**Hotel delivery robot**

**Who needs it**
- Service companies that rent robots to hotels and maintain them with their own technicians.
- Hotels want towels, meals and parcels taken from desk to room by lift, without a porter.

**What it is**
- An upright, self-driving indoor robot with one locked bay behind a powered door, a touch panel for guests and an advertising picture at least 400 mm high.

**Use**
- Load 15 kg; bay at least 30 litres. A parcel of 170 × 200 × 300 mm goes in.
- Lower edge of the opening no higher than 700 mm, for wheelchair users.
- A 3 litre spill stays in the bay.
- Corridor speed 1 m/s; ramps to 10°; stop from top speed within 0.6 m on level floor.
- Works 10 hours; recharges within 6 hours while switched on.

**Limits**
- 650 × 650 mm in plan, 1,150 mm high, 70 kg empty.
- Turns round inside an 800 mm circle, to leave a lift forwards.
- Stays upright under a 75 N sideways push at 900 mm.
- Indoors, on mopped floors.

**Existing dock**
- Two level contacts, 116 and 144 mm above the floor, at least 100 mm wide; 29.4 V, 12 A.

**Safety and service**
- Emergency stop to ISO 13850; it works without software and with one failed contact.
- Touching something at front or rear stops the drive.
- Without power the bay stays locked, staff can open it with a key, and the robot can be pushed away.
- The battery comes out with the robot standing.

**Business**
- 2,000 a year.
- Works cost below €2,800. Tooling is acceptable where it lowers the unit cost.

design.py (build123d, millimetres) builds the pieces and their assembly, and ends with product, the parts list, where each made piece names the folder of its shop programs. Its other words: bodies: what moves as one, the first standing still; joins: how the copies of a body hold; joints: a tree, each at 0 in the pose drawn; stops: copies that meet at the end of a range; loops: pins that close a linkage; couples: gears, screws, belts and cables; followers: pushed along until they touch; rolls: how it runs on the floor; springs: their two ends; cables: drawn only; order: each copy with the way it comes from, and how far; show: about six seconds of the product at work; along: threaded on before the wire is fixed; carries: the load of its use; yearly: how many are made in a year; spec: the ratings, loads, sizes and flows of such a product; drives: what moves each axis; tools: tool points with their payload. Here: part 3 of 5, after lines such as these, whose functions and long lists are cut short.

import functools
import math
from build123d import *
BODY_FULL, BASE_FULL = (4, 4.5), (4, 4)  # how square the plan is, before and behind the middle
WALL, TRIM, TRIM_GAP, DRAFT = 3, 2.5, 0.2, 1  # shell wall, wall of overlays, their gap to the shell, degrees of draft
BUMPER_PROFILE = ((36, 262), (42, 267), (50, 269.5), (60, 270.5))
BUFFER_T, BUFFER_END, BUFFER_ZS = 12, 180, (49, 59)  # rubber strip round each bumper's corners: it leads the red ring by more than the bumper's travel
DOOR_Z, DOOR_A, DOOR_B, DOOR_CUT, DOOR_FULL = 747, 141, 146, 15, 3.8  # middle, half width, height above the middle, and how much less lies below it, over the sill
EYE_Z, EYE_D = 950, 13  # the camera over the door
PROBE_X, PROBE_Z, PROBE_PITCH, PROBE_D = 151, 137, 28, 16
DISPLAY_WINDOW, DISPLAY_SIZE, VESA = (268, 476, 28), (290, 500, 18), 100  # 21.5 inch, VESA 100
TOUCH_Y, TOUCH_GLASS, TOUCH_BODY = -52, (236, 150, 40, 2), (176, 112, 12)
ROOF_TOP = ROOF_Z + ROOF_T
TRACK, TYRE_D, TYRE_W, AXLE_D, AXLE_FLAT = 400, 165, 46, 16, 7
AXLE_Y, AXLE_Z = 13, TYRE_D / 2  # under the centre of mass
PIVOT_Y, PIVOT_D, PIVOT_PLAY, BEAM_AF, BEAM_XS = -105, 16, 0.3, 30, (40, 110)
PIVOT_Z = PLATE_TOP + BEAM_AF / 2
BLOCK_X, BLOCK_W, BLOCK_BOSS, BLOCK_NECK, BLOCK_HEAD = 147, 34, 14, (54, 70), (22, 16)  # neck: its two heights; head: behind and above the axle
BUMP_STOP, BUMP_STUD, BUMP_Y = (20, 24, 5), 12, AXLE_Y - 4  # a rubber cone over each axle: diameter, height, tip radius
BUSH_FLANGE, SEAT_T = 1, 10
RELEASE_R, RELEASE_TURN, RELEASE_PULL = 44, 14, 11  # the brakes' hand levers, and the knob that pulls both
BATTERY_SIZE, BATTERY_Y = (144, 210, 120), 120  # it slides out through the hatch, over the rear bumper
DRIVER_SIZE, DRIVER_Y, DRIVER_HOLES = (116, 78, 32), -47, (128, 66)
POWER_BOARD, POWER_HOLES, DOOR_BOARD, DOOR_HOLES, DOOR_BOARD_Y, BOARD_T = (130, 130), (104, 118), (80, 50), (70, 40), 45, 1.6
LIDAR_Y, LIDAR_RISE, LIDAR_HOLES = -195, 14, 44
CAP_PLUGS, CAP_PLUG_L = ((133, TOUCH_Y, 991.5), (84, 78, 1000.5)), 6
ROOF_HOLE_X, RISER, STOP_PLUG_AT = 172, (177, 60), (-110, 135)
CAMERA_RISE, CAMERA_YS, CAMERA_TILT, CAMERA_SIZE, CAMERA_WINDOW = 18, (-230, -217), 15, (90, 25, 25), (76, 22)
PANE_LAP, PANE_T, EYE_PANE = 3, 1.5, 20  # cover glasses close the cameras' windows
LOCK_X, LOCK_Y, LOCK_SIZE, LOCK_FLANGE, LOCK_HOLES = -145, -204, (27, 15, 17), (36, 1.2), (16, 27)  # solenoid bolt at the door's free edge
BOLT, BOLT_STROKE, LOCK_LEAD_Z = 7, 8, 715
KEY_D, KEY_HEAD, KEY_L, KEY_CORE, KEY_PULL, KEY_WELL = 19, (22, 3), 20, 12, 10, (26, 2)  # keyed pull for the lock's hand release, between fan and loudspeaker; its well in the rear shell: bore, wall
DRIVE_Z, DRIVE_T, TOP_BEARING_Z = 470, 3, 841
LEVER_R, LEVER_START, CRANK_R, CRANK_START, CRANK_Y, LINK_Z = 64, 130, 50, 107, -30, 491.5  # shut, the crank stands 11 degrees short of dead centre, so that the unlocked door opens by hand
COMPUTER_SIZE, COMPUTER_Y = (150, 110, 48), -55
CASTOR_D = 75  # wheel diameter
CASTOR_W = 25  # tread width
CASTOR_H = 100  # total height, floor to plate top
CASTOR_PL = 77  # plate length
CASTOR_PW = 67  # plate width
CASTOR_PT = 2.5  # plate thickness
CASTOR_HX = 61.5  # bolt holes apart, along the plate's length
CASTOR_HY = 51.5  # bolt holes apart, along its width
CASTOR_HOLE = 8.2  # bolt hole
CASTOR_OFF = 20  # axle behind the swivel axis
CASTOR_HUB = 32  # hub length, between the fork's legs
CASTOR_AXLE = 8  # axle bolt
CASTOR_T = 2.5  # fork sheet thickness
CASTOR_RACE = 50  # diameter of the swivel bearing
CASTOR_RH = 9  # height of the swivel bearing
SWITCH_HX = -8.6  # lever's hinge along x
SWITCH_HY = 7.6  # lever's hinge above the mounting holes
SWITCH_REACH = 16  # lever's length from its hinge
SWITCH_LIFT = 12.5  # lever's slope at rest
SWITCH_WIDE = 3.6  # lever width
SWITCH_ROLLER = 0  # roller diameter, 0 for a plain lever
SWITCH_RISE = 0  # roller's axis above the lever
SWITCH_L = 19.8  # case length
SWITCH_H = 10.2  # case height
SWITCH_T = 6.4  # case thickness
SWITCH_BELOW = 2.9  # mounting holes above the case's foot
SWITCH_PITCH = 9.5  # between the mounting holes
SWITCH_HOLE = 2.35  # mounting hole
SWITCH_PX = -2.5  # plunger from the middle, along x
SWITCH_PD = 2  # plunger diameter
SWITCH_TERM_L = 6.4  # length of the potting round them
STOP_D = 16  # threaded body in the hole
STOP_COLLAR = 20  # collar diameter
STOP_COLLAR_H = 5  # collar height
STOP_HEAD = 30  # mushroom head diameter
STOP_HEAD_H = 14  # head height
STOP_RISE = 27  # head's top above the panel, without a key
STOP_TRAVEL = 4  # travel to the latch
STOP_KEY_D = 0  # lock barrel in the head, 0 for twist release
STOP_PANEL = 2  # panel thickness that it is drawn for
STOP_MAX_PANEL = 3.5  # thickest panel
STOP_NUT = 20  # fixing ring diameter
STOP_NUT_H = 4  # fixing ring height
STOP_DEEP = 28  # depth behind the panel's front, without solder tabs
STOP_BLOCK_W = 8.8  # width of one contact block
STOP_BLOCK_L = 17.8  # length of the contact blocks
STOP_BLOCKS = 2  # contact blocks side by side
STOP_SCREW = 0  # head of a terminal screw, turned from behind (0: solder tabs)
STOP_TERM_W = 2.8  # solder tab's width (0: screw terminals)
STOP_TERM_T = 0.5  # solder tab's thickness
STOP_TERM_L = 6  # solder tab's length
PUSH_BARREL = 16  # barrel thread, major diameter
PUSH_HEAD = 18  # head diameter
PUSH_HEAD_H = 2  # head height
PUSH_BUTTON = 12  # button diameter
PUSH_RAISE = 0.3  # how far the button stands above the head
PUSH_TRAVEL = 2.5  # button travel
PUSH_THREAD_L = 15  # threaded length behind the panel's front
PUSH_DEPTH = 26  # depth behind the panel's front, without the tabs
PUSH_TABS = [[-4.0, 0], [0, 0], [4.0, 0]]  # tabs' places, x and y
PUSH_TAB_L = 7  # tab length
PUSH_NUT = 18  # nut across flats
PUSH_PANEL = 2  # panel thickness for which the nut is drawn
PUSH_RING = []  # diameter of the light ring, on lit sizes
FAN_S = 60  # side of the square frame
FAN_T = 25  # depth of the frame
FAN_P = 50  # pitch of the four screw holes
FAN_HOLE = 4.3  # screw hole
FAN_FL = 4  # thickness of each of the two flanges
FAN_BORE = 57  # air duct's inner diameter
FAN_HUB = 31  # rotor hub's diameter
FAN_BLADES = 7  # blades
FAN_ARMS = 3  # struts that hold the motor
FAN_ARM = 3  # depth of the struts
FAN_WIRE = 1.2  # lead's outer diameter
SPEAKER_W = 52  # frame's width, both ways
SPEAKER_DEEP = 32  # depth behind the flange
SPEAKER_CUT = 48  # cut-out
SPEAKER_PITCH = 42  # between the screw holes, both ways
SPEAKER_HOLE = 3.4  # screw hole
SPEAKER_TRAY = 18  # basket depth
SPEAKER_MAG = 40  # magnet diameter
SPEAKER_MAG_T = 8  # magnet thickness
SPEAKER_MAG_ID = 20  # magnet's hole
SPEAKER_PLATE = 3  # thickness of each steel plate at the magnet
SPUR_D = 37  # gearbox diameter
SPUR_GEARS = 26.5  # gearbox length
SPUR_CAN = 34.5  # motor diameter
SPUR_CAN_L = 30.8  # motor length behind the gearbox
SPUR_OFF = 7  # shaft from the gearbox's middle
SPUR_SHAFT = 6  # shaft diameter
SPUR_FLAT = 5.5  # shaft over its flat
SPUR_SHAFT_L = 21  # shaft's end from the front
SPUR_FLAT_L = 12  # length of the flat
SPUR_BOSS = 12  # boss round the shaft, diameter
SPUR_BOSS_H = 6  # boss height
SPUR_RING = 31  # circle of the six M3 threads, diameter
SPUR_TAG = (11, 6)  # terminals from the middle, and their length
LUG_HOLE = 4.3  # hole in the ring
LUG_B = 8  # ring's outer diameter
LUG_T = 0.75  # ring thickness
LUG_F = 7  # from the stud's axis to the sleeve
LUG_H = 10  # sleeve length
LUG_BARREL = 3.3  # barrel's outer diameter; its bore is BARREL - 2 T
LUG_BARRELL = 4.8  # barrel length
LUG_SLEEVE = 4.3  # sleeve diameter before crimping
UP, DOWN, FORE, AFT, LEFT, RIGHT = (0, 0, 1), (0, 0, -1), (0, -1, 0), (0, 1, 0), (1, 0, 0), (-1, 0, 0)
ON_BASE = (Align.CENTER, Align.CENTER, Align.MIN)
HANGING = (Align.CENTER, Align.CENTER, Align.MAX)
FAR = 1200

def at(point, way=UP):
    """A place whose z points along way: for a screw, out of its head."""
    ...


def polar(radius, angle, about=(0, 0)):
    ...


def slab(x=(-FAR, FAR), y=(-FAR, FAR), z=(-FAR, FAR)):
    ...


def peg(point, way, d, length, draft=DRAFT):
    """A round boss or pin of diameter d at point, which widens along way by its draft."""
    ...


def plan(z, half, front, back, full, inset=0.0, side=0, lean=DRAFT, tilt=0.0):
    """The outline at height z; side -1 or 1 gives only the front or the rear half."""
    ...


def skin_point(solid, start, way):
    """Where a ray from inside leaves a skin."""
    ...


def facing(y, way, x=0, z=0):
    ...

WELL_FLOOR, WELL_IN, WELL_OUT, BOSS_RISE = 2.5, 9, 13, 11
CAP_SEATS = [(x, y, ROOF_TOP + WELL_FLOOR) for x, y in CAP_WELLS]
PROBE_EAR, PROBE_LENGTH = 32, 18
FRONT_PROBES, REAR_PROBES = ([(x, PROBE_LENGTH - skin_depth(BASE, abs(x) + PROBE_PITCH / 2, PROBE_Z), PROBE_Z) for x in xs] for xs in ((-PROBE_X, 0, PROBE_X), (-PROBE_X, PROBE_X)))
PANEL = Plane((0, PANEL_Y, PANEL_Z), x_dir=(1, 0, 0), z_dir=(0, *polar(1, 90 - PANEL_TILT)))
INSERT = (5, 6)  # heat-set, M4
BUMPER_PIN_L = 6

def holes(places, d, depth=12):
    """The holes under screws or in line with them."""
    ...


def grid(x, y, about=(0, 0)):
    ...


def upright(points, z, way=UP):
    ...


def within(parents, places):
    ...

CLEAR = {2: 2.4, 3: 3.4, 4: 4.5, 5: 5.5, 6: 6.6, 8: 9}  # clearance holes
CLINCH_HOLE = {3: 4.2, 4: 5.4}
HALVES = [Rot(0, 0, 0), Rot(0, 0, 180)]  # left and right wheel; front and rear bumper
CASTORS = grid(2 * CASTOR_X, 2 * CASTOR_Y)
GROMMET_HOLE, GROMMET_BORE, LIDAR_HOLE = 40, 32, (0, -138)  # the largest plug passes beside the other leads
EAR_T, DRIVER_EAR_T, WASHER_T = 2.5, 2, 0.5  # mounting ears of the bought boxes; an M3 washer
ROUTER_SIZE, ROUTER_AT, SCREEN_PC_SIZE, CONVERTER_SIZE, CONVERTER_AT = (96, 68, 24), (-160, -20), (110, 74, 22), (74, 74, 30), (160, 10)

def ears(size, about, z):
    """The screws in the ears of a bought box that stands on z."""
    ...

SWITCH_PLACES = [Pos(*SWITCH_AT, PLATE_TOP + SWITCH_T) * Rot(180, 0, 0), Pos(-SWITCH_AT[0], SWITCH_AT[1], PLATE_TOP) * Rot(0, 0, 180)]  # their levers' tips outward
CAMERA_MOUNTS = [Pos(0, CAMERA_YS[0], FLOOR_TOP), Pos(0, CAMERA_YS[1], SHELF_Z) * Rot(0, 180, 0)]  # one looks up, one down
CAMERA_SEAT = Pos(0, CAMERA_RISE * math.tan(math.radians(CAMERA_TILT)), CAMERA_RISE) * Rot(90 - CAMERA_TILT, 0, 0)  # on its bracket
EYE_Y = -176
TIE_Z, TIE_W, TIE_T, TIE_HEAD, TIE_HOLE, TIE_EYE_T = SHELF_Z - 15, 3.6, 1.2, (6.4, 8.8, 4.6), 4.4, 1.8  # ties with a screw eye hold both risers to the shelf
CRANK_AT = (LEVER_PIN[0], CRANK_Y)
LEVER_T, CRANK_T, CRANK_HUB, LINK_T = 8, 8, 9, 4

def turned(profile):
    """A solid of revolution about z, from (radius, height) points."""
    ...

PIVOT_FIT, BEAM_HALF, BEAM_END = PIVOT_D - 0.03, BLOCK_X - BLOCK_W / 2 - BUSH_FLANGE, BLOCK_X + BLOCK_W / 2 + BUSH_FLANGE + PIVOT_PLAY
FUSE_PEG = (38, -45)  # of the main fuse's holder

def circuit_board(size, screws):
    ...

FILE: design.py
def make_power_board():
    with BuildPart() as board:
        add(circuit_board(POWER_BOARD, POWER_HOLES))
        with Locations(FUSE_PEG):
            Hole(1.2)
    return board.part


def make_door_board():
    return circuit_board(DOOR_BOARD, DOOR_HOLES)


# ---- Bought parts
HEADS = {"ISO7380": {3: (5.7, 1.65), 4: (7.6, 2.2), 5: (9.5, 2.75), 6: (10.5, 3.3), 8: (14, 4.4)}, "ISO4762": {5: (8.5, 5), 6: (10, 6)}, "ISO7045": {2: (4, 1.6)}, "TAPPING": {3.5: (6.6, 2.9), 5.5: (10.4, 4.56)}}
NUTS = {"ISO4032 M4": (4, 7, 3.2), "ISO4035 M10": (10, 16, 5), "ISO4035 M8x1": (8, 13, 4), "ISO10511 M4": (4, 7, 5), "ISO10511 M5": (5, 8, 6.2), "ISO10511 M8": (8, 13, 9.2), "M12": (12, 15, 3), "M19": (19, 22, 4), "M20": (20, 24, 4)}  # thread, across flats, height


@functools.cache
def make_screw(name):
    standard, size = name.split()
    d, length = (float(v) for v in size.lstrip("M").split("x"))
    (head, high), tip = HEADS[standard][d], (0.4 * d, 0.8 * d) if standard == "TAPPING" else (0.11 * d, 0.12 * d)
    with BuildPart() as screw:
        with BuildSketch(Plane.XZ):
            with BuildLine():
                if standard == "ISO4762":
                    rim = Polyline((0, high), (head / 2 - 0.4, high), (head / 2, high - 0.4)).wire()
                else:
                    Line((0, high), (0.27 * head, high))
                    rim = ThreePointArc((0.27 * head, high), (0.41 * head, 0.66 * high), (head / 2, 0.15 * high))
                Polyline(rim @ 1, (head / 2, 0), (d / 2, 0), (d / 2, tip[1] - length), (d / 2 - tip[0], -length), (0, -length), (0, high))
            make_face()
        revolve(axis=Axis.Z)
        with BuildSketch(Plane.XY.offset(high)):
            if standard in ("ISO7380", "ISO4762"):
                RegularPolygon(0.32 * d, 6, major_radius=False)
            else:
                Rectangle(0.45 * head, 0.11 * head)
                Rectangle(0.11 * head, 0.45 * head)
        extrude(amount=-0.55 * high, mode=Mode.SUBTRACT)
    return screw.part


@functools.cache
def make_nut(name):
    d, flats, high = NUTS[name]
    locking = name.startswith("ISO10511")
    with BuildPart() as nut:
        with BuildSketch():
            RegularPolygon(flats / 2, 6, major_radius=False)
        extrude(amount=0.85 * d if locking else high)
        Cylinder(0.46 * flats, high, align=ON_BASE)
        Hole(d / 2)
    return nut.part


def make_clinch_nut(d):
    body, high = {3: (6.3, 1.5), 4: (7.9, 2)}[d]
    with BuildPart() as nut:
        Cylinder(body / 2, high, align=ON_BASE)
        Cylinder(CLINCH_HOLE[d] / 2, 0.9, align=HANGING)
        Hole(d / 2)
    return nut.part


def make_insert():
    with BuildPart() as insert:
        Cylinder(INSERT[0] / 2, INSERT[1], align=HANGING)
        Hole(2)
    return insert.part


def make_stud(length, d=4):
    with BuildPart() as stud:
        Cylinder(d / 2, length, align=ON_BASE)
        chamfer(stud.edges().group_by(Axis.Z)[-1], 0.45)
    return stud.part


def make_set_screw():
    with BuildPart() as screw:
        Cylinder(2, 6, align=HANGING)
        chamfer(screw.edges().group_by(Axis.Z)[0], 0.45)
        with BuildSketch():
            RegularPolygon(1, 6, major_radius=False)
        extrude(amount=-2.3, mode=Mode.SUBTRACT)
    return screw.part


def make_shoulder_screw(shoulder, head, high, d, length):
    r, neck, top = shoulder / 2 - 0.01, 0.38 * d, BUMPER_PIN_L + high
    with BuildPart() as screw:
        add(turned([(0, -length), (0.4 * d, -length), (d / 2, 0.1 * d - length), (d / 2, -2), (neck, -2), (neck, 0), (r, 0), (r, BUMPER_PIN_L), (head / 2, BUMPER_PIN_L), (head / 2, top), (0, top)]))
        with BuildSketch(Plane.XY.offset(top)):
            RegularPolygon(shoulder / 4, 6, major_radius=False)
        extrude(amount=-high / 2, mode=Mode.SUBTRACT)
    return screw.part


def make_slot_nut():
    """A sprung ball under one end keeps it where it is put in an upright groove."""
    with BuildPart() as nut:
        with BuildSketch(Plane.XZ):
            Polygon((-5, 0), (-5, -1.7), (-3.6, -3.1), (3.6, -3.1), (5, -1.7), (5, 0), (2.9, 0), (2.9, 1.2), (-2.9, 1.2), (-2.9, 0), align=None)
        extrude(amount=7, both=True)
        Hole(2)
        with Locations((0, 4.6, -2.7)):
            Sphere(2)
    return nut.part


BUSH_PRESS = 0.06  # plastic bushes are sold oversize for an H7 bore


def make_bush(bore, outside, length, flange):
    with BuildPart() as bush:
        Cylinder(flange / 2, BUSH_FLANGE, align=ON_BASE)
        Cylinder((outside + BUSH_PRESS) / 2, length - BUSH_FLANGE, align=HANGING)
        chamfer(bush.edges().group_by(Axis.Z)[0], 0.4)
        Hole(bore / 2 + 0.02)
    return bush.part


def make_grommet():
    r, bore = GROMMET_HOLE / 2, GROMMET_BORE / 2
    with BuildPart() as grommet:
        add(turned([(bore, 2), (r + 1.5, 2), (r + 2.5, 0), (r, 0), (r, -3), (r + 1, -3), (r - 0.5, -6), (bore, -6)]))
    return grommet.part


def make_foot(d, high):
    with BuildPart() as foot:
        Cone(0.42 * d, d / 2, high, align=HANGING)
    return foot.part


def make_bump_stop():
    """A rubber cone on a steel washer with an M6 stud; its back lies on z = 0."""
    d, high, tip = BUMP_STOP
    with BuildPart() as stop:
        with BuildSketch(Plane.XZ):
            with BuildLine():
                nose = CenterArc((0, tip - high), tip, -90, 75)
                Polyline(nose @ 1, (d / 2, -2), (d / 2, 0), (3, 0), (3, BUMP_STUD - 0.6), (2.4, BUMP_STUD), (0, BUMP_STUD), nose @ 0)
            make_face()
        revolve(axis=Axis.Z)
    return stop.part


def make_buffer():
    """A rubber strip, bent round the bumper."""
    def grown(by):
        return Solid.make_loft([plan(z, half, half, half, BASE_FULL, -by) for z, half in BUMPER_PROFILE])

    with BuildPart() as buffer:
        add(grown(BUFFER_T) & slab(y=(-FAR, -BUFFER_END), z=BUFFER_ZS))
        add(grown(0.05), mode=Mode.SUBTRACT)
    return buffer.part


def make_cap_plug():
    """Soft, and 0.3 larger than the widest well that it closes."""
    foot = WELL_IN + 0.3 + 2 * (CAP_PLUGS[1][2] - CAP_PLUG_L - CAP_SEATS[0][2]) * math.tan(math.radians(DRAFT))
    with BuildPart() as plug:
        add(peg((0, 0, -CAP_PLUG_L), UP, foot, CAP_PLUG_L))
    return plug.part


def make_camera_pane():
    with BuildPart() as pane:
        with BuildSketch():
            RectangleRounded(*(size + 2 * PANE_LAP for size in CAMERA_WINDOW), 8)
        extrude(amount=-PANE_T)
    return pane.part


def make_eye_pane():
    with BuildPart() as pane:
        Cylinder(EYE_PANE / 2, 1, align=HANGING)
    return pane.part


def pane_place(solid, z, reach, glue):
    """Against the front of a skin at the height z, from inside; reach is half the pane's height."""
    low, high = (skin_point(solid, (0, 0, z + s * reach), FORE) for s in (-1, 1))
    return Plane((low + high) / 2, x_dir=LEFT, z_dir=Vector(LEFT).cross(high - low)).offset(-glue).location


STOP_PLUG_SIZE = (34, 10, 11)


def make_stop_plug():
    """Both halves, latched, in a clip on the roof."""
    length, width, high = STOP_PLUG_SIZE
    with BuildPart() as plug:
        Box(19, 19, 1.5, align=ON_BASE)
        Box(length, width, high, align=ON_BASE)
        with Locations((2, 0, high)):
            Box(14, 4, 2, align=ON_BASE)  # the latch
    return plug.part


def make_tie(bundle):
    """Closed round a bundle along y, with its eye toward -z and its back toward -x."""
    r, (long, _, high) = bundle / 2, TIE_HEAD
    with BuildPart() as tie:
        with Locations((-r - TIE_T / 2, 0, -r - high / 2)):
            Box(*TIE_HEAD)
        with BuildSketch(Plane.XZ):
            Circle(r + TIE_T)
            Rectangle(r + TIE_T, r + TIE_T, align=(Align.MAX, Align.MAX))
            Circle(r, mode=Mode.SUBTRACT)
        extrude(amount=TIE_W / 2, both=True)
        with BuildSketch(Plane((-r - TIE_T / 2 - long / 2, 0, -r - high - TIE_HOLE), AFT, LEFT)):
            Circle(TIE_HOLE)
            with Locations((0, TIE_HOLE / 2 + 0.5)):
                Rectangle(1.4 * TIE_HOLE, TIE_HOLE + 1)
            Circle(TIE_HOLE / 2, mode=Mode.SUBTRACT)
        extrude(amount=TIE_EYE_T)
    return tie.part


def make_door_lock():
    """Its flange lies on z = 0, and its bolt comes out toward +x."""
    length, _, high = LOCK_SIZE
    with BuildPart() as lock:
        Box(*LOCK_SIZE, align=ON_BASE)
        Box(length, *LOCK_FLANGE, align=ON_BASE)
        with GridLocations(*LOCK_HOLES, 2, 2):
            Hole(2)
        with Locations((length / 2, 0, high / 2)):
            Box(4 * BOLT_STROKE + 0.1, BOLT + 0.1, BOLT + 0.1, mode=Mode.SUBTRACT)
    return lock.part


def make_door_lock_bolt():
    """Its ramp faces the closing door."""
    with BuildPart() as bolt:
        with Locations((LOCK_SIZE[0] / 2, 0, LOCK_SIZE[2] / 2)):
            Box(2 * BOLT_STROKE, BOLT, BOLT)
        chamfer(bolt.edges().filter_by(Axis.Y).group_by(Axis.X)[-1].sort_by(Axis.Z)[0], BOLT - 0.5)
    return bolt.part


# The hub servo motor, about x with its axle toward -x
AXLE_END, BRAKE_X, HUB_HALF, RIM_D = -72, (-34, -23.5), 21, 136
RELEASE_X, RELEASE_T, RELEASE_STOP_Z = -29, 3, 26  # the hand release's lever, and the lug for its cable


def about_x(profile):
    return Rot(0, 90, 0) * turned(profile)


def make_hub_stator():
    with BuildPart() as stator:
        add(about_x([(0, AXLE_END), (7.3, AXLE_END), (7.98, AXLE_END + 0.7), (7.98, 17), (0, 17)]))
        add(slab((AXLE_END, BRAKE_X[0] - 2), z=(-20, -AXLE_FLAT)), mode=Mode.SUBTRACT)
        add(about_x([(7, -8), (14, -8), (14, -2), (38, -2), (38, -13), (56, -13), (56, 13), (38, 13), (38, 2), (14, 2), (14, 8), (7, 8)]))
        with BuildSketch(Plane.YZ):
            with PolarLocations(51, 27):
                Rectangle(12, 4)
        extrude(amount=14, both=True, mode=Mode.SUBTRACT)  # slots of the winding
        add(peg((AXLE_END, 0, 0), LEFT, 8, 20, 0), mode=Mode.SUBTRACT)  # the lead leaves through the axle
    return stator.part


def make_hub_brake():
    groove = (RELEASE_X - RELEASE_T / 2 - 0.1, RELEASE_X + RELEASE_T / 2 + 0.1)
    with BuildPart() as brake:
        add(about_x([(7.98, BRAKE_X[0]), (33, BRAKE_X[0]), (34, BRAKE_X[0] + 1), (34, BRAKE_X[1]), (7.98, BRAKE_X[1])]))
        add(slab((RELEASE_X - 4, RELEASE_X + 4), (0, RELEASE_R + 5), (RELEASE_STOP_Z - 8, RELEASE_STOP_Z)))
        add([about_x([(28, groove[0]), (34.2, groove[0]), (34.2, groove[1]), (28, groove[1])]), peg((RELEASE_X, RELEASE_R, 0), UP, 5.2, 40, 0)], mode=Mode.SUBTRACT)
    return brake.part


def make_hub_release():
    """A ring whose ramps lift the brake's armature; the springs behind that turn it back."""
    with BuildPart() as lever:
        with BuildSketch(Plane.YZ.offset(RELEASE_X)):
            Circle(34)
            SlotCenterPoint((RELEASE_R / 2, 0), (RELEASE_R, 0), 12)
            Circle(28.05, mode=Mode.SUBTRACT)
        extrude(amount=RELEASE_T / 2, both=True)
    return lever.part


def make_hub_rotor():
    r, h = RIM_D / 2, HUB_HALF
    with BuildPart() as rotor:
        add(about_x([(9, -h - 2), (22, -h - 2), (26, -h), (r, -h), (r, h), (58, h), (52, h - 2), (26, h), (20, h + 2), (0, h + 2), (0, 19), (16, 19), (16, 10), (20, 10), (24, 15), (60, 15), (60, -16), (24, -16), (20, -12), (16, -12), (16, -21), (9, -21)]))
        add([peg((s * h, *polar(63, angle)), (-s, 0, 0), 5, 2, 0) for s in (-1, 1) for angle in range(0, 360, 60)], mode=Mode.SUBTRACT)
    return rotor.part


def make_hub_magnets():
    with BuildPart() as magnets:
        add(about_x([(56.6, -13), (60, -13), (60, 13), (56.6, 13)]))
    return magnets.part


def make_hub_encoder():
    with BuildPart() as encoder:
        add(about_x([(14, 2), (32, 2), (32, 5), (21, 5), (21, 7), (15, 7), (15, 5), (14, 5)]))  # the board, with its sensors toward the ring
    return encoder.part


def make_hub_encoder_ring():
    with BuildPart() as ring:
        add(about_x([(16, 8), (20, 8), (20, 10), (16, 10)]))
    return ring.part


def make_hub_bearing():
    with BuildPart() as bearing:
        add(about_x([(8.02, -4), (16, -4), (16, 4), (8.02, 4)]))
    return bearing.part


def make_tyre():
    with BuildPart() as tyre:
        Cylinder(TYRE_D / 2, TYRE_W, rotation=(0, 90, 0))
        fillet(tyre.edges().filter_by(GeomType.CIRCLE), 9)
        Cylinder(RIM_D / 2, TYRE_W, rotation=(0, 90, 0), mode=Mode.SUBTRACT)
        add([about_x([(TYRE_D / 2 - 2, x - 1), (TYRE_D, x - 1), (TYRE_D, x + 1), (TYRE_D / 2 - 2, x + 1)]) for x in (-7, 7)], mode=Mode.SUBTRACT)
    return tyre.part


PLUG = 9  # how far a plug stands out of its socket


def plugs(places, size=(12, 8)):
    """Keyed plugs in their sockets: (point on the case, direction) for each."""
    return [Solid.make_box(*size, PLUG + 1, Plane(Plane(p, x_dir=(AFT if way[0] else LEFT), z_dir=way).from_local_coords((-size[0] / 2, -size[1] / 2, -1)), x_dir=(AFT if way[0] else LEFT), z_dir=way)) for p, way in places]


def electronics_box(size, sockets, fins=0):
    """A case on z = 0, with an ear for two screws at each side."""
    width, length, high = size
    with BuildPart() as box:
        with BuildSketch():
            RectangleRounded(width, length, 4)
        extrude(amount=high)
        if fins:
            with Locations((0, 0, high)), GridLocations((width - 16) / fins, 0, fins, 1):
                Box(4, length, 16, mode=Mode.SUBTRACT)
        with BuildSketch():
            RectangleRounded(width + 22, length - 12, 3)
        extrude(amount=EAR_T)
        add(holes(ears(size, (0, 0), 0), CLEAR[3], 3), mode=Mode.SUBTRACT)
        add(plugs(sockets))
    return box.part


ROUTER_PORTS = [((x, ROUTER_SIZE[1] / 2, 12), AFT) for x in (-10, 10)]

COMPUTER_PORTS = [((x, -COMPUTER_SIZE[1] / 2, 26), FORE) for x in (-45, 0, 45)] + [((x, COMPUTER_SIZE[1] / 2, 30), AFT) for x in (-60, -45, -30, -10, 55)]
CONVERTER_PORTS = [((x, CONVERTER_SIZE[1] / 2, 14), AFT) for x in range(-28, 29, 14)] + [((-28, -CONVERTER_SIZE[1] / 2, 14), FORE)]
SCREEN_PC_PORTS = [((x, SCREEN_PC_SIZE[1] / 2, 11), AFT) for x in range(-45, 46, 15)] + [((x, -SCREEN_PC_SIZE[1] / 2, 11), FORE) for x in (-35, 35)]
DRIVER_PORTS = [((s * DRIVER_SIZE[0] / 2, y, 18), (s, 0, 0)) for y in (-13, 13) for s in (1, -1)]  # both motors, signals, supply
BATTERY_PORTS = [((s * 20, BATTERY_SIZE[1] / 2, 99), AFT) for s in (1, -1)]  # power, RS485
PROBE_PLUGS = [((x, 0, -8), DOWN) for x in (-12, 12)]
CAMERA_PLUG, EYE_PLUG, LIDAR_PLUG, TOUCH_PLUG = ((1 - CAMERA_SIZE[0] / 2, 0, 7), RIGHT), ((14, 0, 4.5), LEFT), ((0, 30, 8), AFT), ((-70, -35, -TOUCH_BODY[2]), DOWN)


def make_router():
    with BuildPart() as router:
        add(electronics_box(ROUTER_SIZE, ROUTER_PORTS))
        add([peg((x, y, ROUTER_SIZE[2]), UP, 9, 110, 0) for x, y in ((-40, 26), (40, 26), (40, -26))])  # Wi-Fi, 4G and lift radio aerials, upright behind the plastic shell
    return router.part


def make_servo_driver():
    width, length, high = DRIVER_SIZE
    with BuildPart() as driver:
        Box(DRIVER_HOLES[0] + 12, length, DRIVER_EAR_T, align=ON_BASE)
        Box(*DRIVER_SIZE, align=ON_BASE)
        with Locations((0, 0, high)), GridLocations(10, 0, 11, 1):
            Box(4, length, 12, mode=Mode.SUBTRACT)
        add(holes(upright(grid(*DRIVER_HOLES), DRIVER_EAR_T), CLEAR[4], 3), mode=Mode.SUBTRACT)
        add(plugs(DRIVER_PORTS, (16, 10)))
    return driver.part


def make_battery():
    with BuildPart() as battery:
        Box(*BATTERY_SIZE, align=ON_BASE)
        fillet(battery.edges(), 5)
        add(plugs(BATTERY_PORTS, (16, 10)))
        with BuildSketch(Plane((0, BATTERY_SIZE[1] / 2, 26))):  # its handle
            RectangleRounded(100, 60, 10)
            RectangleRounded(86, 46, 4, mode=Mode.SUBTRACT)
        extrude(amount=10)
    return battery.part


def make_lidar():
    with BuildPart() as lidar:
        with BuildSketch():
            RectangleRounded(60, 60, 10)
        extrude(amount=16)
        add(turned([(0, 16), (28, 16), (28, 18), (26, 33), (23, 36), (0, 36)]))  # the scan leaves through this window, 240 above the floor
        add(holes(upright(grid(LIDAR_HOLES, LIDAR_HOLES - 8), 0, DOWN), 3, 6), mode=Mode.SUBTRACT)
        add(plugs([LIDAR_PLUG]))
    return lidar.part


def make_depth_camera():
    """Its back lies on z = 0."""
    width, high, deep = CAMERA_SIZE
    with BuildPart() as camera:
        with BuildSketch():
            SlotOverall(width, high)
        extrude(amount=deep)
        add([peg((x, 0, deep), DOWN, d, 1, 0) for x, d in ((-25, 10), (-6, 7), (8, 7), (25, 10))], mode=Mode.SUBTRACT)
        add(holes(upright([(s * 22.5, 0) for s in (-1, 1)], 0, DOWN), 3, 5), mode=Mode.SUBTRACT)
        add(plugs([CAMERA_PLUG], (8, 6)))
    return camera.part


def make_eye_camera():
    with BuildPart() as camera:
        Box(28, 24, 9, align=ON_BASE)
        Cylinder(EYE_D / 2 - 1.5, 20.5, align=ON_BASE)
        add(holes(upright([(s * 9, 0) for s in (-1, 1)], 0, DOWN), 3, 6), mode=Mode.SUBTRACT)
        add(plugs([EYE_PLUG], (8, 6)))
    return camera.part


def make_probe_pair():
    """Two ultrasonic probes along z, on a case whose ears lie on the skirt's bosses at z = 0."""
    with BuildPart() as pair:
        with BuildSketch():
            SlotOverall(2 * PROBE_EAR + 10, 10)
        extrude(amount=-EAR_T)
        with Locations((0, 0, 4)):
            Box(50, 22, 12, align=HANGING)
        with GridLocations(PROBE_PITCH, 0, 2, 1):
            Cylinder(PROBE_D / 2, PROBE_LENGTH + 1, align=ON_BASE)
        add([turned([(5.6, 0), (6.4, 0), (6.4, 1), (5.6, 1)]).moved(Pos(s * PROBE_PITCH / 2, 0, PROBE_LENGTH + 0.4)) for s in (-1, 1)], mode=Mode.SUBTRACT)
        with GridLocations(2 * PROBE_EAR, 0, 2, 1):
            Hole(2)
        add(plugs(PROBE_PLUGS, (8, 6)))
    return pair.part


DISPLAY_PORTS = [((x, -170, -DISPLAY_SIZE[2]), DOWN) for x in (-60, 60)]


def make_display():
    """Its glass lies on z = 0."""
    width, high, deep = DISPLAY_SIZE
    with BuildPart() as display:
        with BuildSketch():
            RectangleRounded(width, high, 12)
        extrude(amount=-deep)
        add(holes(upright(grid(VESA, VESA), -deep, DOWN), 4, 10), mode=Mode.SUBTRACT)
        add(plugs(DISPLAY_PORTS, (16, 8)))
    return display.part


def make_touchscreen():
    """Its cover glass is flush with the cap at z = 0, and is bonded by its rim."""
    width, length, radius, thick = TOUCH_GLASS
    with BuildPart() as screen:
        with BuildSketch():
            RectangleRounded(width, length, radius)
        extrude(amount=-thick)
        with BuildSketch():
            RectangleRounded(*TOUCH_BODY[:2], 3)
        extrude(amount=-TOUCH_BODY[2])
        add(plugs([TOUCH_PLUG]))
    return screen.part


def panel_part(head, high, d, depth):
    """A head on the panel at z = 0, a threaded barrel behind it and two tabs."""
    with BuildPart() as part:
        Cylinder(head / 2, high, align=ON_BASE)
        chamfer(part.edges().group_by(Axis.Z)[-1], 0.7)
        Cylinder(d / 2, depth, align=HANGING)
        with Locations((0, 0, -depth)), GridLocations(d / 2, 0, 2, 1):
            Box(0.6, 2.8, 6, align=HANGING)
    return part.part


def make_debug_port():
    with BuildPart() as port:
        add(panel_part(15, 2, 12, 18))
        with Locations((0, 0, 2)):
            Cylinder(6.5, 2, align=ON_BASE)  # its sealing cap
    return port.part


RELEASE_BARREL, RELEASE_STEM = 18, 34


def make_release_guide():
    with BuildPart() as guide:
        add(turned([(3.05, 3), (7.3, 3), (8, 2.3), (8, 0), (6, 0), (6, -RELEASE_BARREL), (3.05, -RELEASE_BARREL)]))
    return guide.part


def make_release_knob():
    """Pulled and turned a quarter, it stays out. Both wires hang on the end of its stem."""
    with BuildPart() as knob:
        add(turned([(0, -RELEASE_STEM), (5.5, -RELEASE_STEM), (5.5, -RELEASE_BARREL - RELEASE_PULL), (3, -RELEASE_BARREL - RELEASE_PULL), (3, 3), (5, 3), (5, 15), (0, 15)]))
        with BuildSketch(Plane.XY.offset(14)):
            SlotOverall(32, 11)
        extrude(amount=7)
    return knob.part


def make_key_barrel():
    (head, high), bore = KEY_HEAD, KEY_CORE / 2 + 0.05
    with BuildPart() as barrel:
        add(turned([(bore, high), (head / 2 - 1, high), (head / 2, high - 1), (head / 2, 0), (KEY_D / 2, 0), (KEY_D / 2, -KEY_L), (bore, -KEY_L)]))
    return barrel.part


def make_key_core():
    """Turned by its key, it is pulled out and draws the wire on its end."""
    r, collar = KEY_CORE / 2, -KEY_L - KEY_PULL
    with BuildPart() as core:
        add(turned([(0, KEY_HEAD[1]), (r, KEY_HEAD[1]), (r, collar), (r + 1.5, collar), (r + 1.5, collar - 3), (0, collar - 3)]))
        with Locations((0, 0, KEY_HEAD[1])):
            Box(1.6, 7, 18, align=HANGING, mode=Mode.SUBTRACT)  # keyway
    return core.part


def make_main_switch():
    with BuildPart() as switch:
        add(panel_part(23, 2, 20, 17))
        with Locations(Location((0, 0, 0.5), (10, 0, 0))):
            Cylinder(8, 3.2, align=ON_BASE)  # the rocker
    return switch.part


def make_end_sensor():
    with BuildPart() as sensor:
        Cylinder(4, 30, align=HANGING)
        chamfer(sensor.edges().filter_by(GeomType.CIRCLE), 0.5)
    return sensor.part


def make_castor_plate():
    with BuildPart() as plate:
        with Locations((0, 0, -CASTOR_PT / 2)):
            Box(CASTOR_PL, CASTOR_PW, CASTOR_PT)
        fillet(plate.edges().filter_by(Axis.Z), 2.5 * CASTOR_PT)
        with GridLocations(CASTOR_HX, CASTOR_HY, 2, 2):
            Hole(CASTOR_HOLE / 2)
        with Locations((0, 0, -CASTOR_PT)):  # upper ball race
            Cone(0.36 * CASTOR_RACE, 0.46 * CASTOR_RACE, 0.45 * CASTOR_RH, rotation=(180, 0, 0), align=(Align.CENTER, Align.CENTER, Align.MIN))
        floor = CASTOR_PT + CASTOR_RH + CASTOR_T
        with Locations((0, 0, -floor / 2 - 0.2)):  # king pin, riveted under the fork
            Cylinder(CASTOR_AXLE / 2 + 1, floor + 0.4 - CASTOR_PT)
        with Locations((0, 0, -floor - 0.2)):
            Cone(0.8 * CASTOR_AXLE + 1, 0.6 * CASTOR_AXLE, 0.3 * CASTOR_AXLE, rotation=(180, 0, 0), align=(Align.CENTER, Align.CENTER, Align.MIN))
        Cylinder(0.8 * CASTOR_AXLE, CASTOR_PT, mode=Mode.SUBTRACT)  # the pin's head lies sunk in the plate
    return plate.part


def make_castor_fork():
    top, axle = -CASTOR_PT - CASTOR_RH, CASTOR_D / 2 - CASTOR_H
    with BuildPart() as fork:
        with BuildSketch(Plane.YZ):  # bent sheet: a crown and two legs
            with Locations((0, top - CASTOR_H)):
                RectangleRounded(CASTOR_HUB + 2 * CASTOR_T, 2 * CASTOR_H, 2.5 * CASTOR_T)
                RectangleRounded(CASTOR_HUB, 2 * CASTOR_H - 2 * CASTOR_T, 1.5 * CASTOR_T, mode=Mode.SUBTRACT)
        extrude(amount=2 * CASTOR_D, both=True)
        with BuildSketch(Plane.XZ):  # outline from the side
            with Locations((-CASTOR_OFF, axle)):
                Circle(1.3 * CASTOR_AXLE)
            with Locations((0, top - CASTOR_RH / 2)):
                Rectangle(CASTOR_RACE, CASTOR_RH)
            make_hull()
        extrude(amount=CASTOR_D, both=True, mode=Mode.INTERSECT)
        with Locations((0, 0, top)):  # lower ball race
            Cone(CASTOR_RACE / 2, 0.46 * CASTOR_RACE, 0.5 * CASTOR_RH, align=(Align.CENTER, Align.CENTER, Align.MIN))
        with Locations((0, 0, top)):
            Cylinder(CASTOR_AXLE / 2 + 1.1, 3 * CASTOR_RH, mode=Mode.SUBTRACT)
        with Locations(Location((-CASTOR_OFF, 0, axle), (90, 0, 0))):
            Cylinder(CASTOR_AXLE / 2, CASTOR_HUB + 2 * CASTOR_T + 1.6 * CASTOR_AXLE)
        for side in (-1, 1):  # bolt head and nut
            with BuildSketch(Plane((-CASTOR_OFF, side * (CASTOR_HUB / 2 + CASTOR_T), axle), (1, 0, 0), (0, side, 0))):
                RegularPolygon(0.8 * CASTOR_AXLE, 6, major_radius=False)
            extrude(amount=0.65 * CASTOR_AXLE)
    return fork.part


def make_castor_wheel():
    with BuildPart() as wheel:
        with Locations(Location((-CASTOR_OFF, 0, CASTOR_D / 2 - CASTOR_H), (90, 0, 0))):
            Cylinder(CASTOR_D / 2, CASTOR_W)
        fillet(wheel.edges().filter_by(GeomType.CIRCLE), 0.16 * CASTOR_W)
        for side in (-1, 1):
            with Locations(Location((-CASTOR_OFF, side * CASTOR_W / 2, CASTOR_D / 2 - CASTOR_H), (90, 0, 0))):
                Cylinder(0.38 * CASTOR_D, 0.06 * CASTOR_W, mode=Mode.SUBTRACT)  # the rim lies in from the tread
                Cylinder(0.33 * CASTOR_D, 0.6 * CASTOR_W, mode=Mode.SUBTRACT)
        with Locations(Location((-CASTOR_OFF, 0, CASTOR_D / 2 - CASTOR_H), (90, 0, 0))):
            Cylinder(0.9 * CASTOR_AXLE + 2, CASTOR_HUB - 0.4)
            Cylinder(CASTOR_AXLE / 2 + 0.1, 2 * CASTOR_HUB, mode=Mode.SUBTRACT)
    return wheel.part


def make_switch_case():
    top = SWITCH_H - SWITCH_BELOW
    with BuildPart() as case:
        with Locations((0, top - SWITCH_H / 2, SWITCH_T / 2)):
            Box(SWITCH_L, SWITCH_H, SWITCH_T)
        chamfer(case.edges().filter_by(Axis.Z), 0.4)
        with Locations((-SWITCH_PITCH / 2, 0, SWITCH_T / 2), (SWITCH_PITCH / 2, 0, SWITCH_T / 2)):
            Cylinder(SWITCH_HOLE / 2, SWITCH_T, mode=Mode.SUBTRACT)
        with Locations((SWITCH_PX, top - 1.4, SWITCH_T / 2)):
            Box(SWITCH_PD + 0.9, 2.8, SWITCH_PD + 0.1, mode=Mode.SUBTRACT)  # the plunger's guide
        with Locations((SWITCH_HX, SWITCH_HY, SWITCH_T / 2)):
            Cylinder(0.65, SWITCH_WIDE + 0.2, mode=Mode.SUBTRACT)  # groove for the lever's hinge
        with BuildSketch(Plane.XY.offset(SWITCH_T - 1.2)):
            with Locations((0, top - SWITCH_H / 2)):
                Rectangle(SWITCH_L, SWITCH_H)
                Rectangle(SWITCH_L - 0.4, SWITCH_H - 0.4, mode=Mode.SUBTRACT)
        extrude(amount=0.15, mode=Mode.SUBTRACT)  # joint of case and cover
    return case.part


def make_switch_lever():
    under = (SWITCH_PX - SWITCH_HX) * math.tan(math.radians(SWITCH_LIFT)) + SWITCH_HY  # the lever's height over the plunger
    foot = SWITCH_H - SWITCH_BELOW - 1
    with BuildPart() as lever:
        with Locations(Location((SWITCH_HX, SWITCH_HY, SWITCH_T / 2), (0, 0, SWITCH_LIFT))):
            Cylinder(0.6, SWITCH_WIDE)  # rolled end, the hinge
            with Locations((SWITCH_REACH / 2, 0, 0)):
                Box(SWITCH_REACH, 0.3, SWITCH_WIDE)
            if SWITCH_ROLLER:
                with Locations((SWITCH_REACH, SWITCH_RISE / 2 + 0.3, SWITCH_WIDE / 2 - 0.15), (SWITCH_REACH, SWITCH_RISE / 2 + 0.3, 0.15 - SWITCH_WIDE / 2)):
                    Box(2, SWITCH_RISE + 0.9, 0.3)  # ears
                with Locations((SWITCH_REACH, SWITCH_RISE, 0)):
                    Cylinder(SWITCH_ROLLER / 2, SWITCH_WIDE - 0.6)
                    Cylinder(0.6, SWITCH_WIDE + 0.4)
        with Locations(Location((SWITCH_PX, (under - 0.1 + foot) / 2, SWITCH_T / 2), (90, 0, 0))):
            Cylinder(SWITCH_PD / 2, under - 0.1 - foot)  # the plunger, which follows the lever
    return lever.part


def make_switch_terminals():
    """They lie potted in a cap, from whose end the leads leave."""
    with BuildPart() as cap:
        with Locations((0, -SWITCH_BELOW - SWITCH_TERM_L / 2, SWITCH_T / 2)):
            Box(SWITCH_L - 0.8, SWITCH_TERM_L, SWITCH_T)
        chamfer(cap.edges().filter_by(Axis.Z).group_by(Axis.Y)[0], 0.4)
    return cap.part


def make_stop_body():
    with BuildPart() as body:
        Cylinder(STOP_COLLAR / 2, STOP_COLLAR_H, align=(Align.CENTER, Align.CENTER, Align.MIN))
        fillet(body.edges().group_by(Axis.Z)[-1], 1.2)
        Cylinder(STOP_D / 2, STOP_MAX_PANEL + STOP_NUT_H + 2, rotation=(180, 0, 0), align=(Align.CENTER, Align.CENTER, Align.MIN))
        with Locations((0, 0, STOP_COLLAR_H)):
            Cylinder(0.41 * STOP_D + 0.15, 2 * STOP_TRAVEL + 2, mode=Mode.SUBTRACT)  # the head's stem slides here
    return body.part


def make_stop_head():
    with BuildPart() as head:
        with Locations((0, 0, STOP_RISE - STOP_HEAD_H / 2)):
            Cylinder(STOP_HEAD / 2, STOP_HEAD_H)
        fillet(head.edges().group_by(Axis.Z)[-1], 0.5 * STOP_HEAD_H)
        fillet(head.edges().group_by(Axis.Z)[0], 1.5)
        with Locations((0, 0, STOP_COLLAR_H - 0.8)):
            Cylinder(0.41 * STOP_D, STOP_RISE - STOP_COLLAR_H - 2, align=(Align.CENTER, Align.CENTER, Align.MIN))
        if STOP_KEY_D:
            with Locations((0, 0, STOP_RISE - 1)):
                Cylinder(STOP_KEY_D / 2, 5, align=(Align.CENTER, Align.CENTER, Align.MIN))
            with Locations((0, 0, STOP_RISE + 4)):
                Box(2, 0.55 * STOP_KEY_D, 6, mode=Mode.SUBTRACT)  # keyway
        else:
            with BuildSketch(Plane.XY.offset(STOP_RISE)):  # arrows that show the way to turn
                for a in (0, 120, 240):
                    SlotArc(CenterArc((0, 0), 0.19 * STOP_HEAD, a, 60), 0.035 * STOP_HEAD)
                    with Locations(Location((0.19 * STOP_HEAD * math.cos(math.radians(a)), 0.19 * STOP_HEAD * math.sin(math.radians(a)), 0), (0, 0, a + 30))):
                        RegularPolygon(0.07 * STOP_HEAD, 3)
            extrude(amount=-0.7, mode=Mode.SUBTRACT)
    return head.part


def make_stop_nut():
    with BuildPart() as nut:
        with Locations((0, 0, -STOP_PANEL - STOP_NUT_H / 2)):
            Cylinder(STOP_NUT / 2, STOP_NUT_H)
            with PolarLocations(STOP_NUT / 2, 12):
                Cylinder(0.05 * STOP_NUT, STOP_NUT_H, mode=Mode.SUBTRACT)
            Cylinder(STOP_D / 2, STOP_NUT_H, mode=Mode.SUBTRACT)
    return nut.part


def make_stop_contacts():
    top = -STOP_MAX_PANEL - STOP_NUT_H - 2
    with BuildPart() as contacts:
        with Locations((0, 0, top - 3)):
            Box(STOP_COLLAR, STOP_COLLAR, 6)  # coupling on the body's end
        fillet(contacts.edges().filter_by(Axis.Z), 2)
        with Locations((0, 0, (top - 6 - STOP_DEEP) / 2)):
            with GridLocations(STOP_BLOCK_W, 0, STOP_BLOCKS, 1):
                Box(STOP_BLOCK_W - 0.3, STOP_BLOCK_L, STOP_DEEP + top - 6)
        if STOP_SCREW:
            with GridLocations(STOP_BLOCK_W, STOP_BLOCK_L, STOP_BLOCKS, 2):
                with Locations((0, 0, 8 - STOP_DEEP)):
                    Box(4.5, 12, 4.5, mode=Mode.SUBTRACT)  # the wire goes in at the block's end
            with GridLocations(STOP_BLOCK_W, STOP_BLOCK_L - 10, STOP_BLOCKS, 2):
                with Locations((0, 0, -STOP_DEEP)):
                    Cylinder(STOP_SCREW / 2 + 0.5, 6, mode=Mode.SUBTRACT)
                with Locations((0, 0, 2.2 - STOP_DEEP)):
                    Cylinder(STOP_SCREW / 2, 2.4)  # terminal screw, sunk
                with Locations((0, 0, 1 - STOP_DEEP)):
                    Box(STOP_SCREW, 1, 1.6, mode=Mode.SUBTRACT)
        else:
            with Locations((0, 0, -STOP_DEEP - STOP_TERM_L / 2)):
                with GridLocations(STOP_BLOCK_W, STOP_BLOCK_L - 1.6 * STOP_TERM_W, STOP_BLOCKS, 2):
                    Box(STOP_TERM_W, STOP_TERM_T, STOP_TERM_L)
    return contacts.part


def make_push_body():
    with BuildPart() as body:
        with Locations((0, 0, PUSH_HEAD_H / 2)):
            Cylinder(PUSH_HEAD / 2, PUSH_HEAD_H)
        chamfer(body.edges().sort_by(Axis.Z)[-1], 0.8)
        with Locations((0, 0, -PUSH_THREAD_L / 2)):
            Cylinder(PUSH_BARREL / 2, PUSH_THREAD_L)
        with Locations((0, 0, -PUSH_DEPTH / 2)):
            Cylinder(PUSH_BARREL / 2 - 1, PUSH_DEPTH)  # plastic switch block
        with Locations(*[(x, y, -PUSH_DEPTH - PUSH_TAB_L / 2) for x, y in PUSH_TABS]):
            Box(0.5, 2.2 if PUSH_BARREL < 14 else 2.8, PUSH_TAB_L)
        with Locations(*[Location((x, y, -PUSH_DEPTH - PUSH_TAB_L + 2), (0, 90, 0)) for x, y in PUSH_TABS]):
            Cylinder(0.6, 1, mode=Mode.SUBTRACT)
        for ring in PUSH_RING:  # light ring round the button
            with Locations((0, 0, PUSH_HEAD_H)):
                Cylinder(ring / 2, 0.5, mode=Mode.SUBTRACT)
        with Locations((0, 0, PUSH_HEAD_H - 2.6 - PUSH_TRAVEL)):
            Cylinder(PUSH_BUTTON / 2 + 0.1, 9, align=(Align.CENTER, Align.CENTER, Align.MIN), mode=Mode.SUBTRACT)
    return body.part


def make_push_button():
    with BuildPart() as button:
        with Locations((0, 0, PUSH_HEAD_H - 2.5)):
            Cylinder(PUSH_BUTTON / 2, 2.5 + PUSH_RAISE, align=(Align.CENTER, Align.CENTER, Align.MIN))
        fillet(button.edges().sort_by(Axis.Z)[-1], 0.25)
    return button.part


def make_push_nut():
    with BuildPart() as nut:
        with BuildSketch(Plane.XY.offset(-PUSH_PANEL)):
            RegularPolygon(PUSH_NUT / 2, 6, major_radius=False)
            Circle(PUSH_BARREL / 2 + 0.04, mode=Mode.SUBTRACT)
        extrude(amount=-3)
    return nut.part


def make_fan_frame():
    with BuildPart() as frame:
        with BuildSketch(Plane.XY, Plane.XY.offset(FAN_T - FAN_FL)):
            RectangleRounded(FAN_S, FAN_S, (FAN_S - FAN_P) * 0.42)
        extrude(amount=FAN_FL)
        with Locations((0, 0, FAN_T / 2)):
            Cylinder(FAN_S / 2 - 0.2, FAN_T)
            Cylinder(FAN_BORE / 2, FAN_T, mode=Mode.SUBTRACT)
        with Locations((0, 0, FAN_ARM / 2)):
            Cylinder(FAN_HUB / 2, FAN_ARM)  # motor's base, with the circuit board inside
        reach = (FAN_BORE + 1 - FAN_HUB) / 2 + 1
        for k in range(FAN_ARMS):
            with Locations(Location((0, 0, 0), (0, 0, 360 / FAN_ARMS * k - 90)) * Location((FAN_HUB / 2 - 1 + reach / 2, 0, FAN_ARM / 2))):
                Box(reach, 2 * FAN_WIRE + 1.4, FAN_ARM)
        with Locations(*[(x, y, FAN_T / 2) for x in (-FAN_P / 2, FAN_P / 2) for y in (-FAN_P / 2, FAN_P / 2)]):
            Cylinder(FAN_HOLE / 2, FAN_T, mode=Mode.SUBTRACT)
        with Locations((0, -FAN_HUB / 2 + 1 - FAN_S / 2, FAN_WIRE / 2)):
            Box(2 * FAN_WIRE + 0.1, FAN_S, FAN_WIRE + 0.1, mode=Mode.SUBTRACT)  # the leads' channel, out through the flange
    return frame.part


def make_fan_rotor():
    low, high = FAN_ARM + 0.4, FAN_T - 0.5
    tall, tip = high - low - 0.8, FAN_BORE / 2 - 0.012 * FAN_S - 0.1
    with BuildPart() as blade:
        for r, lean in ((FAN_HUB / 2 - 0.6, 48), (tip + 2, 28)):
            c, s = math.cos(math.radians(lean)), math.sin(math.radians(lean))
            half = tall / s / 2 * 0.94
            with BuildSketch(Plane((r, 0, (low + high) / 2), (0, c, s), (1, 0, 0))):
                with BuildLine():
                    ThreePointArc((-half, 0), (0, half * 0.14 + 0.5 + FAN_S / 150), (half, 0))
                    ThreePointArc((half, 0), (0, half * 0.14), (-half, 0))
                make_face()
        loft()
        with Locations((0, 0, (low + high) / 2)):
            Cylinder(tip, high - low, mode=Mode.INTERSECT)
    with BuildPart() as rotor:
        with Locations((0, 0, (low + high) / 2)):
            Cylinder(FAN_HUB / 2, high - low)
        fillet(rotor.edges().group_by(Axis.Z)[-1], FAN_HUB * 0.04)
        for k in range(FAN_BLADES):
            add(blade.part.rotate(Axis.Z, 360 / FAN_BLADES * k))
    return rotor.part


def make_fan_leads():
    start, end = -FAN_HUB / 2 + 0.9, -FAN_S / 2 - 12  # the first 12 mm of about 300
    with BuildPart() as leads:
        with Locations(*[Location((x, (start + end) / 2, FAN_WIRE / 2), (90, 0, 0)) for x in (-FAN_WIRE / 2, FAN_WIRE / 2)]):
            Cylinder(FAN_WIRE / 2 - 0.02, start - end)
    return leads.part


def make_speaker_frame():
    a, b = SPEAKER_CUT / 2 - 1.5, min(SPEAKER_MAG / 2 + 3, SPEAKER_CUT / 2 - 2)
    with BuildPart() as frame:
        with BuildSketch(Plane.XZ):  # 0.8 mm sheet, pressed to a bowl
            with BuildLine():
                Polyline((0, -SPEAKER_TRAY), (b, -SPEAKER_TRAY), (a + 0.9, 0), (a + 0.9, 0.8), (a, 0.8), (b - 0.9, -SPEAKER_TRAY + 0.8), (0, -SPEAKER_TRAY + 0.8), close=True)
            make_face()
        revolve(axis=Axis.Z)
        with PolarLocations((a + b) / 2, 4):
            with Locations((0, 0, -SPEAKER_TRAY * 0.48)):
                Box(12, SPEAKER_CUT * 0.42, SPEAKER_TRAY * 0.5, mode=Mode.SUBTRACT)  # windows behind the cone
        with BuildSketch():
            with BuildSketch(mode=Mode.PRIVATE) as rounds:
                Circle(SPEAKER_W / 2)
                with GridLocations(SPEAKER_PITCH, SPEAKER_PITCH, 2, 2):
                    Circle(SPEAKER_HOLE)
            make_hull(rounds.sketch.edges())
            Circle(a, mode=Mode.SUBTRACT)
            with GridLocations(SPEAKER_PITCH, SPEAKER_PITCH, 2, 2):
                Circle(SPEAKER_HOLE / 2, mode=Mode.SUBTRACT)
        extrude(amount=0.8)
        with Locations((0, 0, -SPEAKER_TRAY), (0, 0, -SPEAKER_TRAY - SPEAKER_PLATE - SPEAKER_MAG_T)):
            Cylinder(SPEAKER_MAG / 2 - 1, SPEAKER_PLATE, align=(Align.CENTER, Align.CENTER, Align.MAX))
        with Locations((0, 0, -SPEAKER_TRAY)):
            Cylinder(SPEAKER_MAG_ID / 2 - 2, SPEAKER_DEEP - SPEAKER_TRAY, align=(Align.CENTER, Align.CENTER, Align.MAX))  # the pole
    return frame.part


def make_speaker_magnet():
    with BuildPart() as magnet:
        with Locations((0, 0, -SPEAKER_TRAY - SPEAKER_PLATE)):
            Cylinder(SPEAKER_MAG / 2, SPEAKER_MAG_T, align=(Align.CENTER, Align.CENTER, Align.MAX))
            Cylinder(SPEAKER_MAG_ID / 2, SPEAKER_MAG_T, align=(Align.CENTER, Align.CENTER, Align.MAX), mode=Mode.SUBTRACT)
        chamfer(magnet.edges().filter_by(GeomType.CIRCLE), 0.5)
    return magnet.part


def make_speaker_cone():
    a, c, low, roll = SPEAKER_CUT / 2 - 1.5, SPEAKER_MAG_ID / 2 - 1.4, -SPEAKER_TRAY + 2.5, 0.08 * SPEAKER_W
    with BuildPart() as cone:
        with BuildSketch(Plane.XZ):  # edge, half-round roll, cone and dust cap: one curve drawn twice, 0.4 mm apart
            with BuildLine():
                for z in (0.8, 1.2):
                    Line((a + 1.5, z), (a - 0.5, z))
                    ThreePointArc((a - 0.5, z), (a - 0.5 - roll / 2, z + 0.35 * roll), (a - 0.5 - roll, z))
                    Line((a - 0.5 - roll, z), (c, low + z))
                    ThreePointArc((c, low + z), (c / 2, low + z + 0.26 * c), (0, low + z + 0.35 * c))
                Line((a + 1.5, 0.8), (a + 1.5, 1.2))
                Line((0, low + 0.35 * c + 0.8), (0, low + 0.35 * c + 1.2))
            make_face()
        revolve(axis=Axis.Z)
        with BuildSketch(Plane.XY.offset(0.8)):  # the card ring that holds the edge down
            Circle(SPEAKER_W / 2 - 0.5)
            Circle(a + 0.5, mode=Mode.SUBTRACT)
            with GridLocations(SPEAKER_PITCH, SPEAKER_PITCH, 2, 2):
                Circle(SPEAKER_HOLE, mode=Mode.SUBTRACT)
        extrude(amount=1.2)
    return cone.part


def make_speaker_terminals():
    inner = SPEAKER_MAG / 2 - 0.9
    long = min(SPEAKER_CUT / 2 - 0.8, SPEAKER_MAG / 2 + 8) - inner  # so that the tags pass the cut-out
    with BuildPart() as terminals:
        with Locations((0, -inner, -SPEAKER_TRAY)):
            Box(10, 2.8, 1, align=(Align.CENTER, Align.MAX, Align.MAX))  # fibre board under the bowl's floor
        with Locations((-3, -inner, -SPEAKER_TRAY - 1), (3, -inner, -SPEAKER_TRAY - 1)):
            Box(2.4, long, 0.5, align=(Align.CENTER, Align.MAX, Align.MAX))
    return terminals.part


def make_spur_motor():
    end = -SPUR_GEARS - SPUR_CAN_L
    top = Align.CENTER, Align.CENTER, Align.MAX
    with BuildPart() as motor:
        with Locations((0, -SPUR_OFF, 0)):
            Cylinder(SPUR_D / 2, 3, align=top)  # front plate
            Cylinder(SPUR_D / 2 - 0.3, SPUR_GEARS, align=top)
            with Locations((0, 0, 1 - SPUR_GEARS)):
                Cylinder(SPUR_D / 2, 1, align=top)
            with Locations((0, 0, -SPUR_GEARS)):
                Cylinder(SPUR_CAN / 2, SPUR_CAN_L, align=top)
            with PolarLocations(SPUR_RING / 2, 6, 30):
                Cylinder(1.5, 6, mode=Mode.SUBTRACT)
        fillet(motor.edges().filter_by(GeomType.CIRCLE).group_by(Axis.Z)[0], 2)
        Cylinder(SPUR_BOSS / 2, SPUR_BOSS_H, align=(Align.CENTER, Align.CENTER, Align.MIN))
        Cylinder(SPUR_SHAFT / 2 + 0.03, 2 * SPUR_BOSS_H, mode=Mode.SUBTRACT)
        with Locations((0, -SPUR_OFF, end)):
            Cylinder(5, 2.5, align=top)  # rear bearing
        with Locations((-SPUR_TAG[0], -SPUR_OFF, end), (SPUR_TAG[0], -SPUR_OFF, end)):
            Box(0.5, 3, SPUR_TAG[1], align=top)  # terminals
    return motor.part


def make_spur_shaft():
    with BuildPart() as shaft:
        with Locations((0, 0, -SPUR_BOSS_H + 0.1)):
            Cylinder(SPUR_SHAFT / 2, SPUR_SHAFT_L + SPUR_BOSS_H - 0.1, align=(Align.CENTER, Align.CENTER, Align.MIN))
        chamfer(shaft.edges().group_by(Axis.Z)[-1], 0.5)
        with Locations((0, SPUR_FLAT - SPUR_SHAFT / 2, SPUR_SHAFT_L - SPUR_FLAT_L)):
            Box(SPUR_SHAFT, SPUR_SHAFT, SPUR_FLAT_L, align=(Align.CENTER, Align.MIN, Align.MIN), mode=Mode.SUBTRACT)
    return shaft.part


def make_lug_terminal():
    with BuildPart() as terminal:
        with BuildSketch():
            Circle(LUG_B / 2)
            with Locations((LUG_F / 2 - 0.1, 0)):
                Rectangle(LUG_F - 0.2, 0.85 * LUG_BARREL)  # the neck, which runs into the barrel
            Circle(LUG_HOLE / 2, mode=Mode.SUBTRACT)
        extrude(amount=LUG_T)
        with BuildSketch(Plane.YZ.offset(LUG_F - 0.8)):
            with Locations((0, LUG_BARREL / 2)):
                Circle(LUG_BARREL / 2)
                Circle(LUG_BARREL / 2 - LUG_T, mode=Mode.SUBTRACT)
        extrude(amount=LUG_BARRELL)
    return terminal.part


def make_lug_sleeve():
    with BuildPart() as sleeve:
        with BuildSketch(Plane.YZ.offset(LUG_F)):
            with Locations((0, LUG_BARREL / 2)):
                Circle(LUG_SLEEVE / 2)
                Circle(LUG_BARREL / 2 + 0.03, mode=Mode.SUBTRACT)
        extrude(amount=LUG_H)
        fillet(sleeve.edges().filter_by(GeomType.CIRCLE).group_by(Axis.X)[-1].sort_by(SortBy.RADIUS)[-1], 0.2)
    return sleeve.part


# ---- Where every copy stands
WHEELS = [Pos(0, AXLE_Y) * half * Pos(TRACK / 2, 0, AXLE_Z) for half in HALVES]
BLOCKS = [Pos(s * BLOCK_X, AXLE_Y, AXLE_Z) for s in (1, -1)]
BEAM, PIVOTS = Plane((0, PIVOT_Y, PIVOT_Z), x_dir=AFT, z_dir=LEFT).location, [at((s * BEAM_END, PIVOT_Y, PIVOT_Z), (s, 0, 0)) for s in (1, -1)]
PIVOT_WASHER = (24, 8.4, 2)
CASTOR_PLACES = [Pos(x, y, CASTOR_H) * Rot(0, 0, -90) for x, y in CASTORS]  # trailing
SWITCHES = within(HALVES, SWITCH_PLACES)
PROBES = [facing(y, FORE, x, z).location for x, y, z in FRONT_PROBES] + [HALVES[1] * facing(y, FORE, x, z).location for x, y, z in REAR_PROBES]
CAMERAS = within(CAMERA_MOUNTS, [CAMERA_SEAT])
EYE = facing(EYE_Y, FORE, z=EYE_Z).location
STOP_PLACE, STOP_PLUG = PANEL.location, Pos(*STOP_PLUG_AT, ROOF_TOP)
GEARMOTOR, LOCK = Pos(*CRANK_AT, DRIVE_Z), facing(LOCK_Y, AFT, LOCK_X, DOOR_Z).location
CRANK = Pos(*CRANK_AT, LINK_Z - CRANK_T) * Rot(0, 0, CRANK_START)
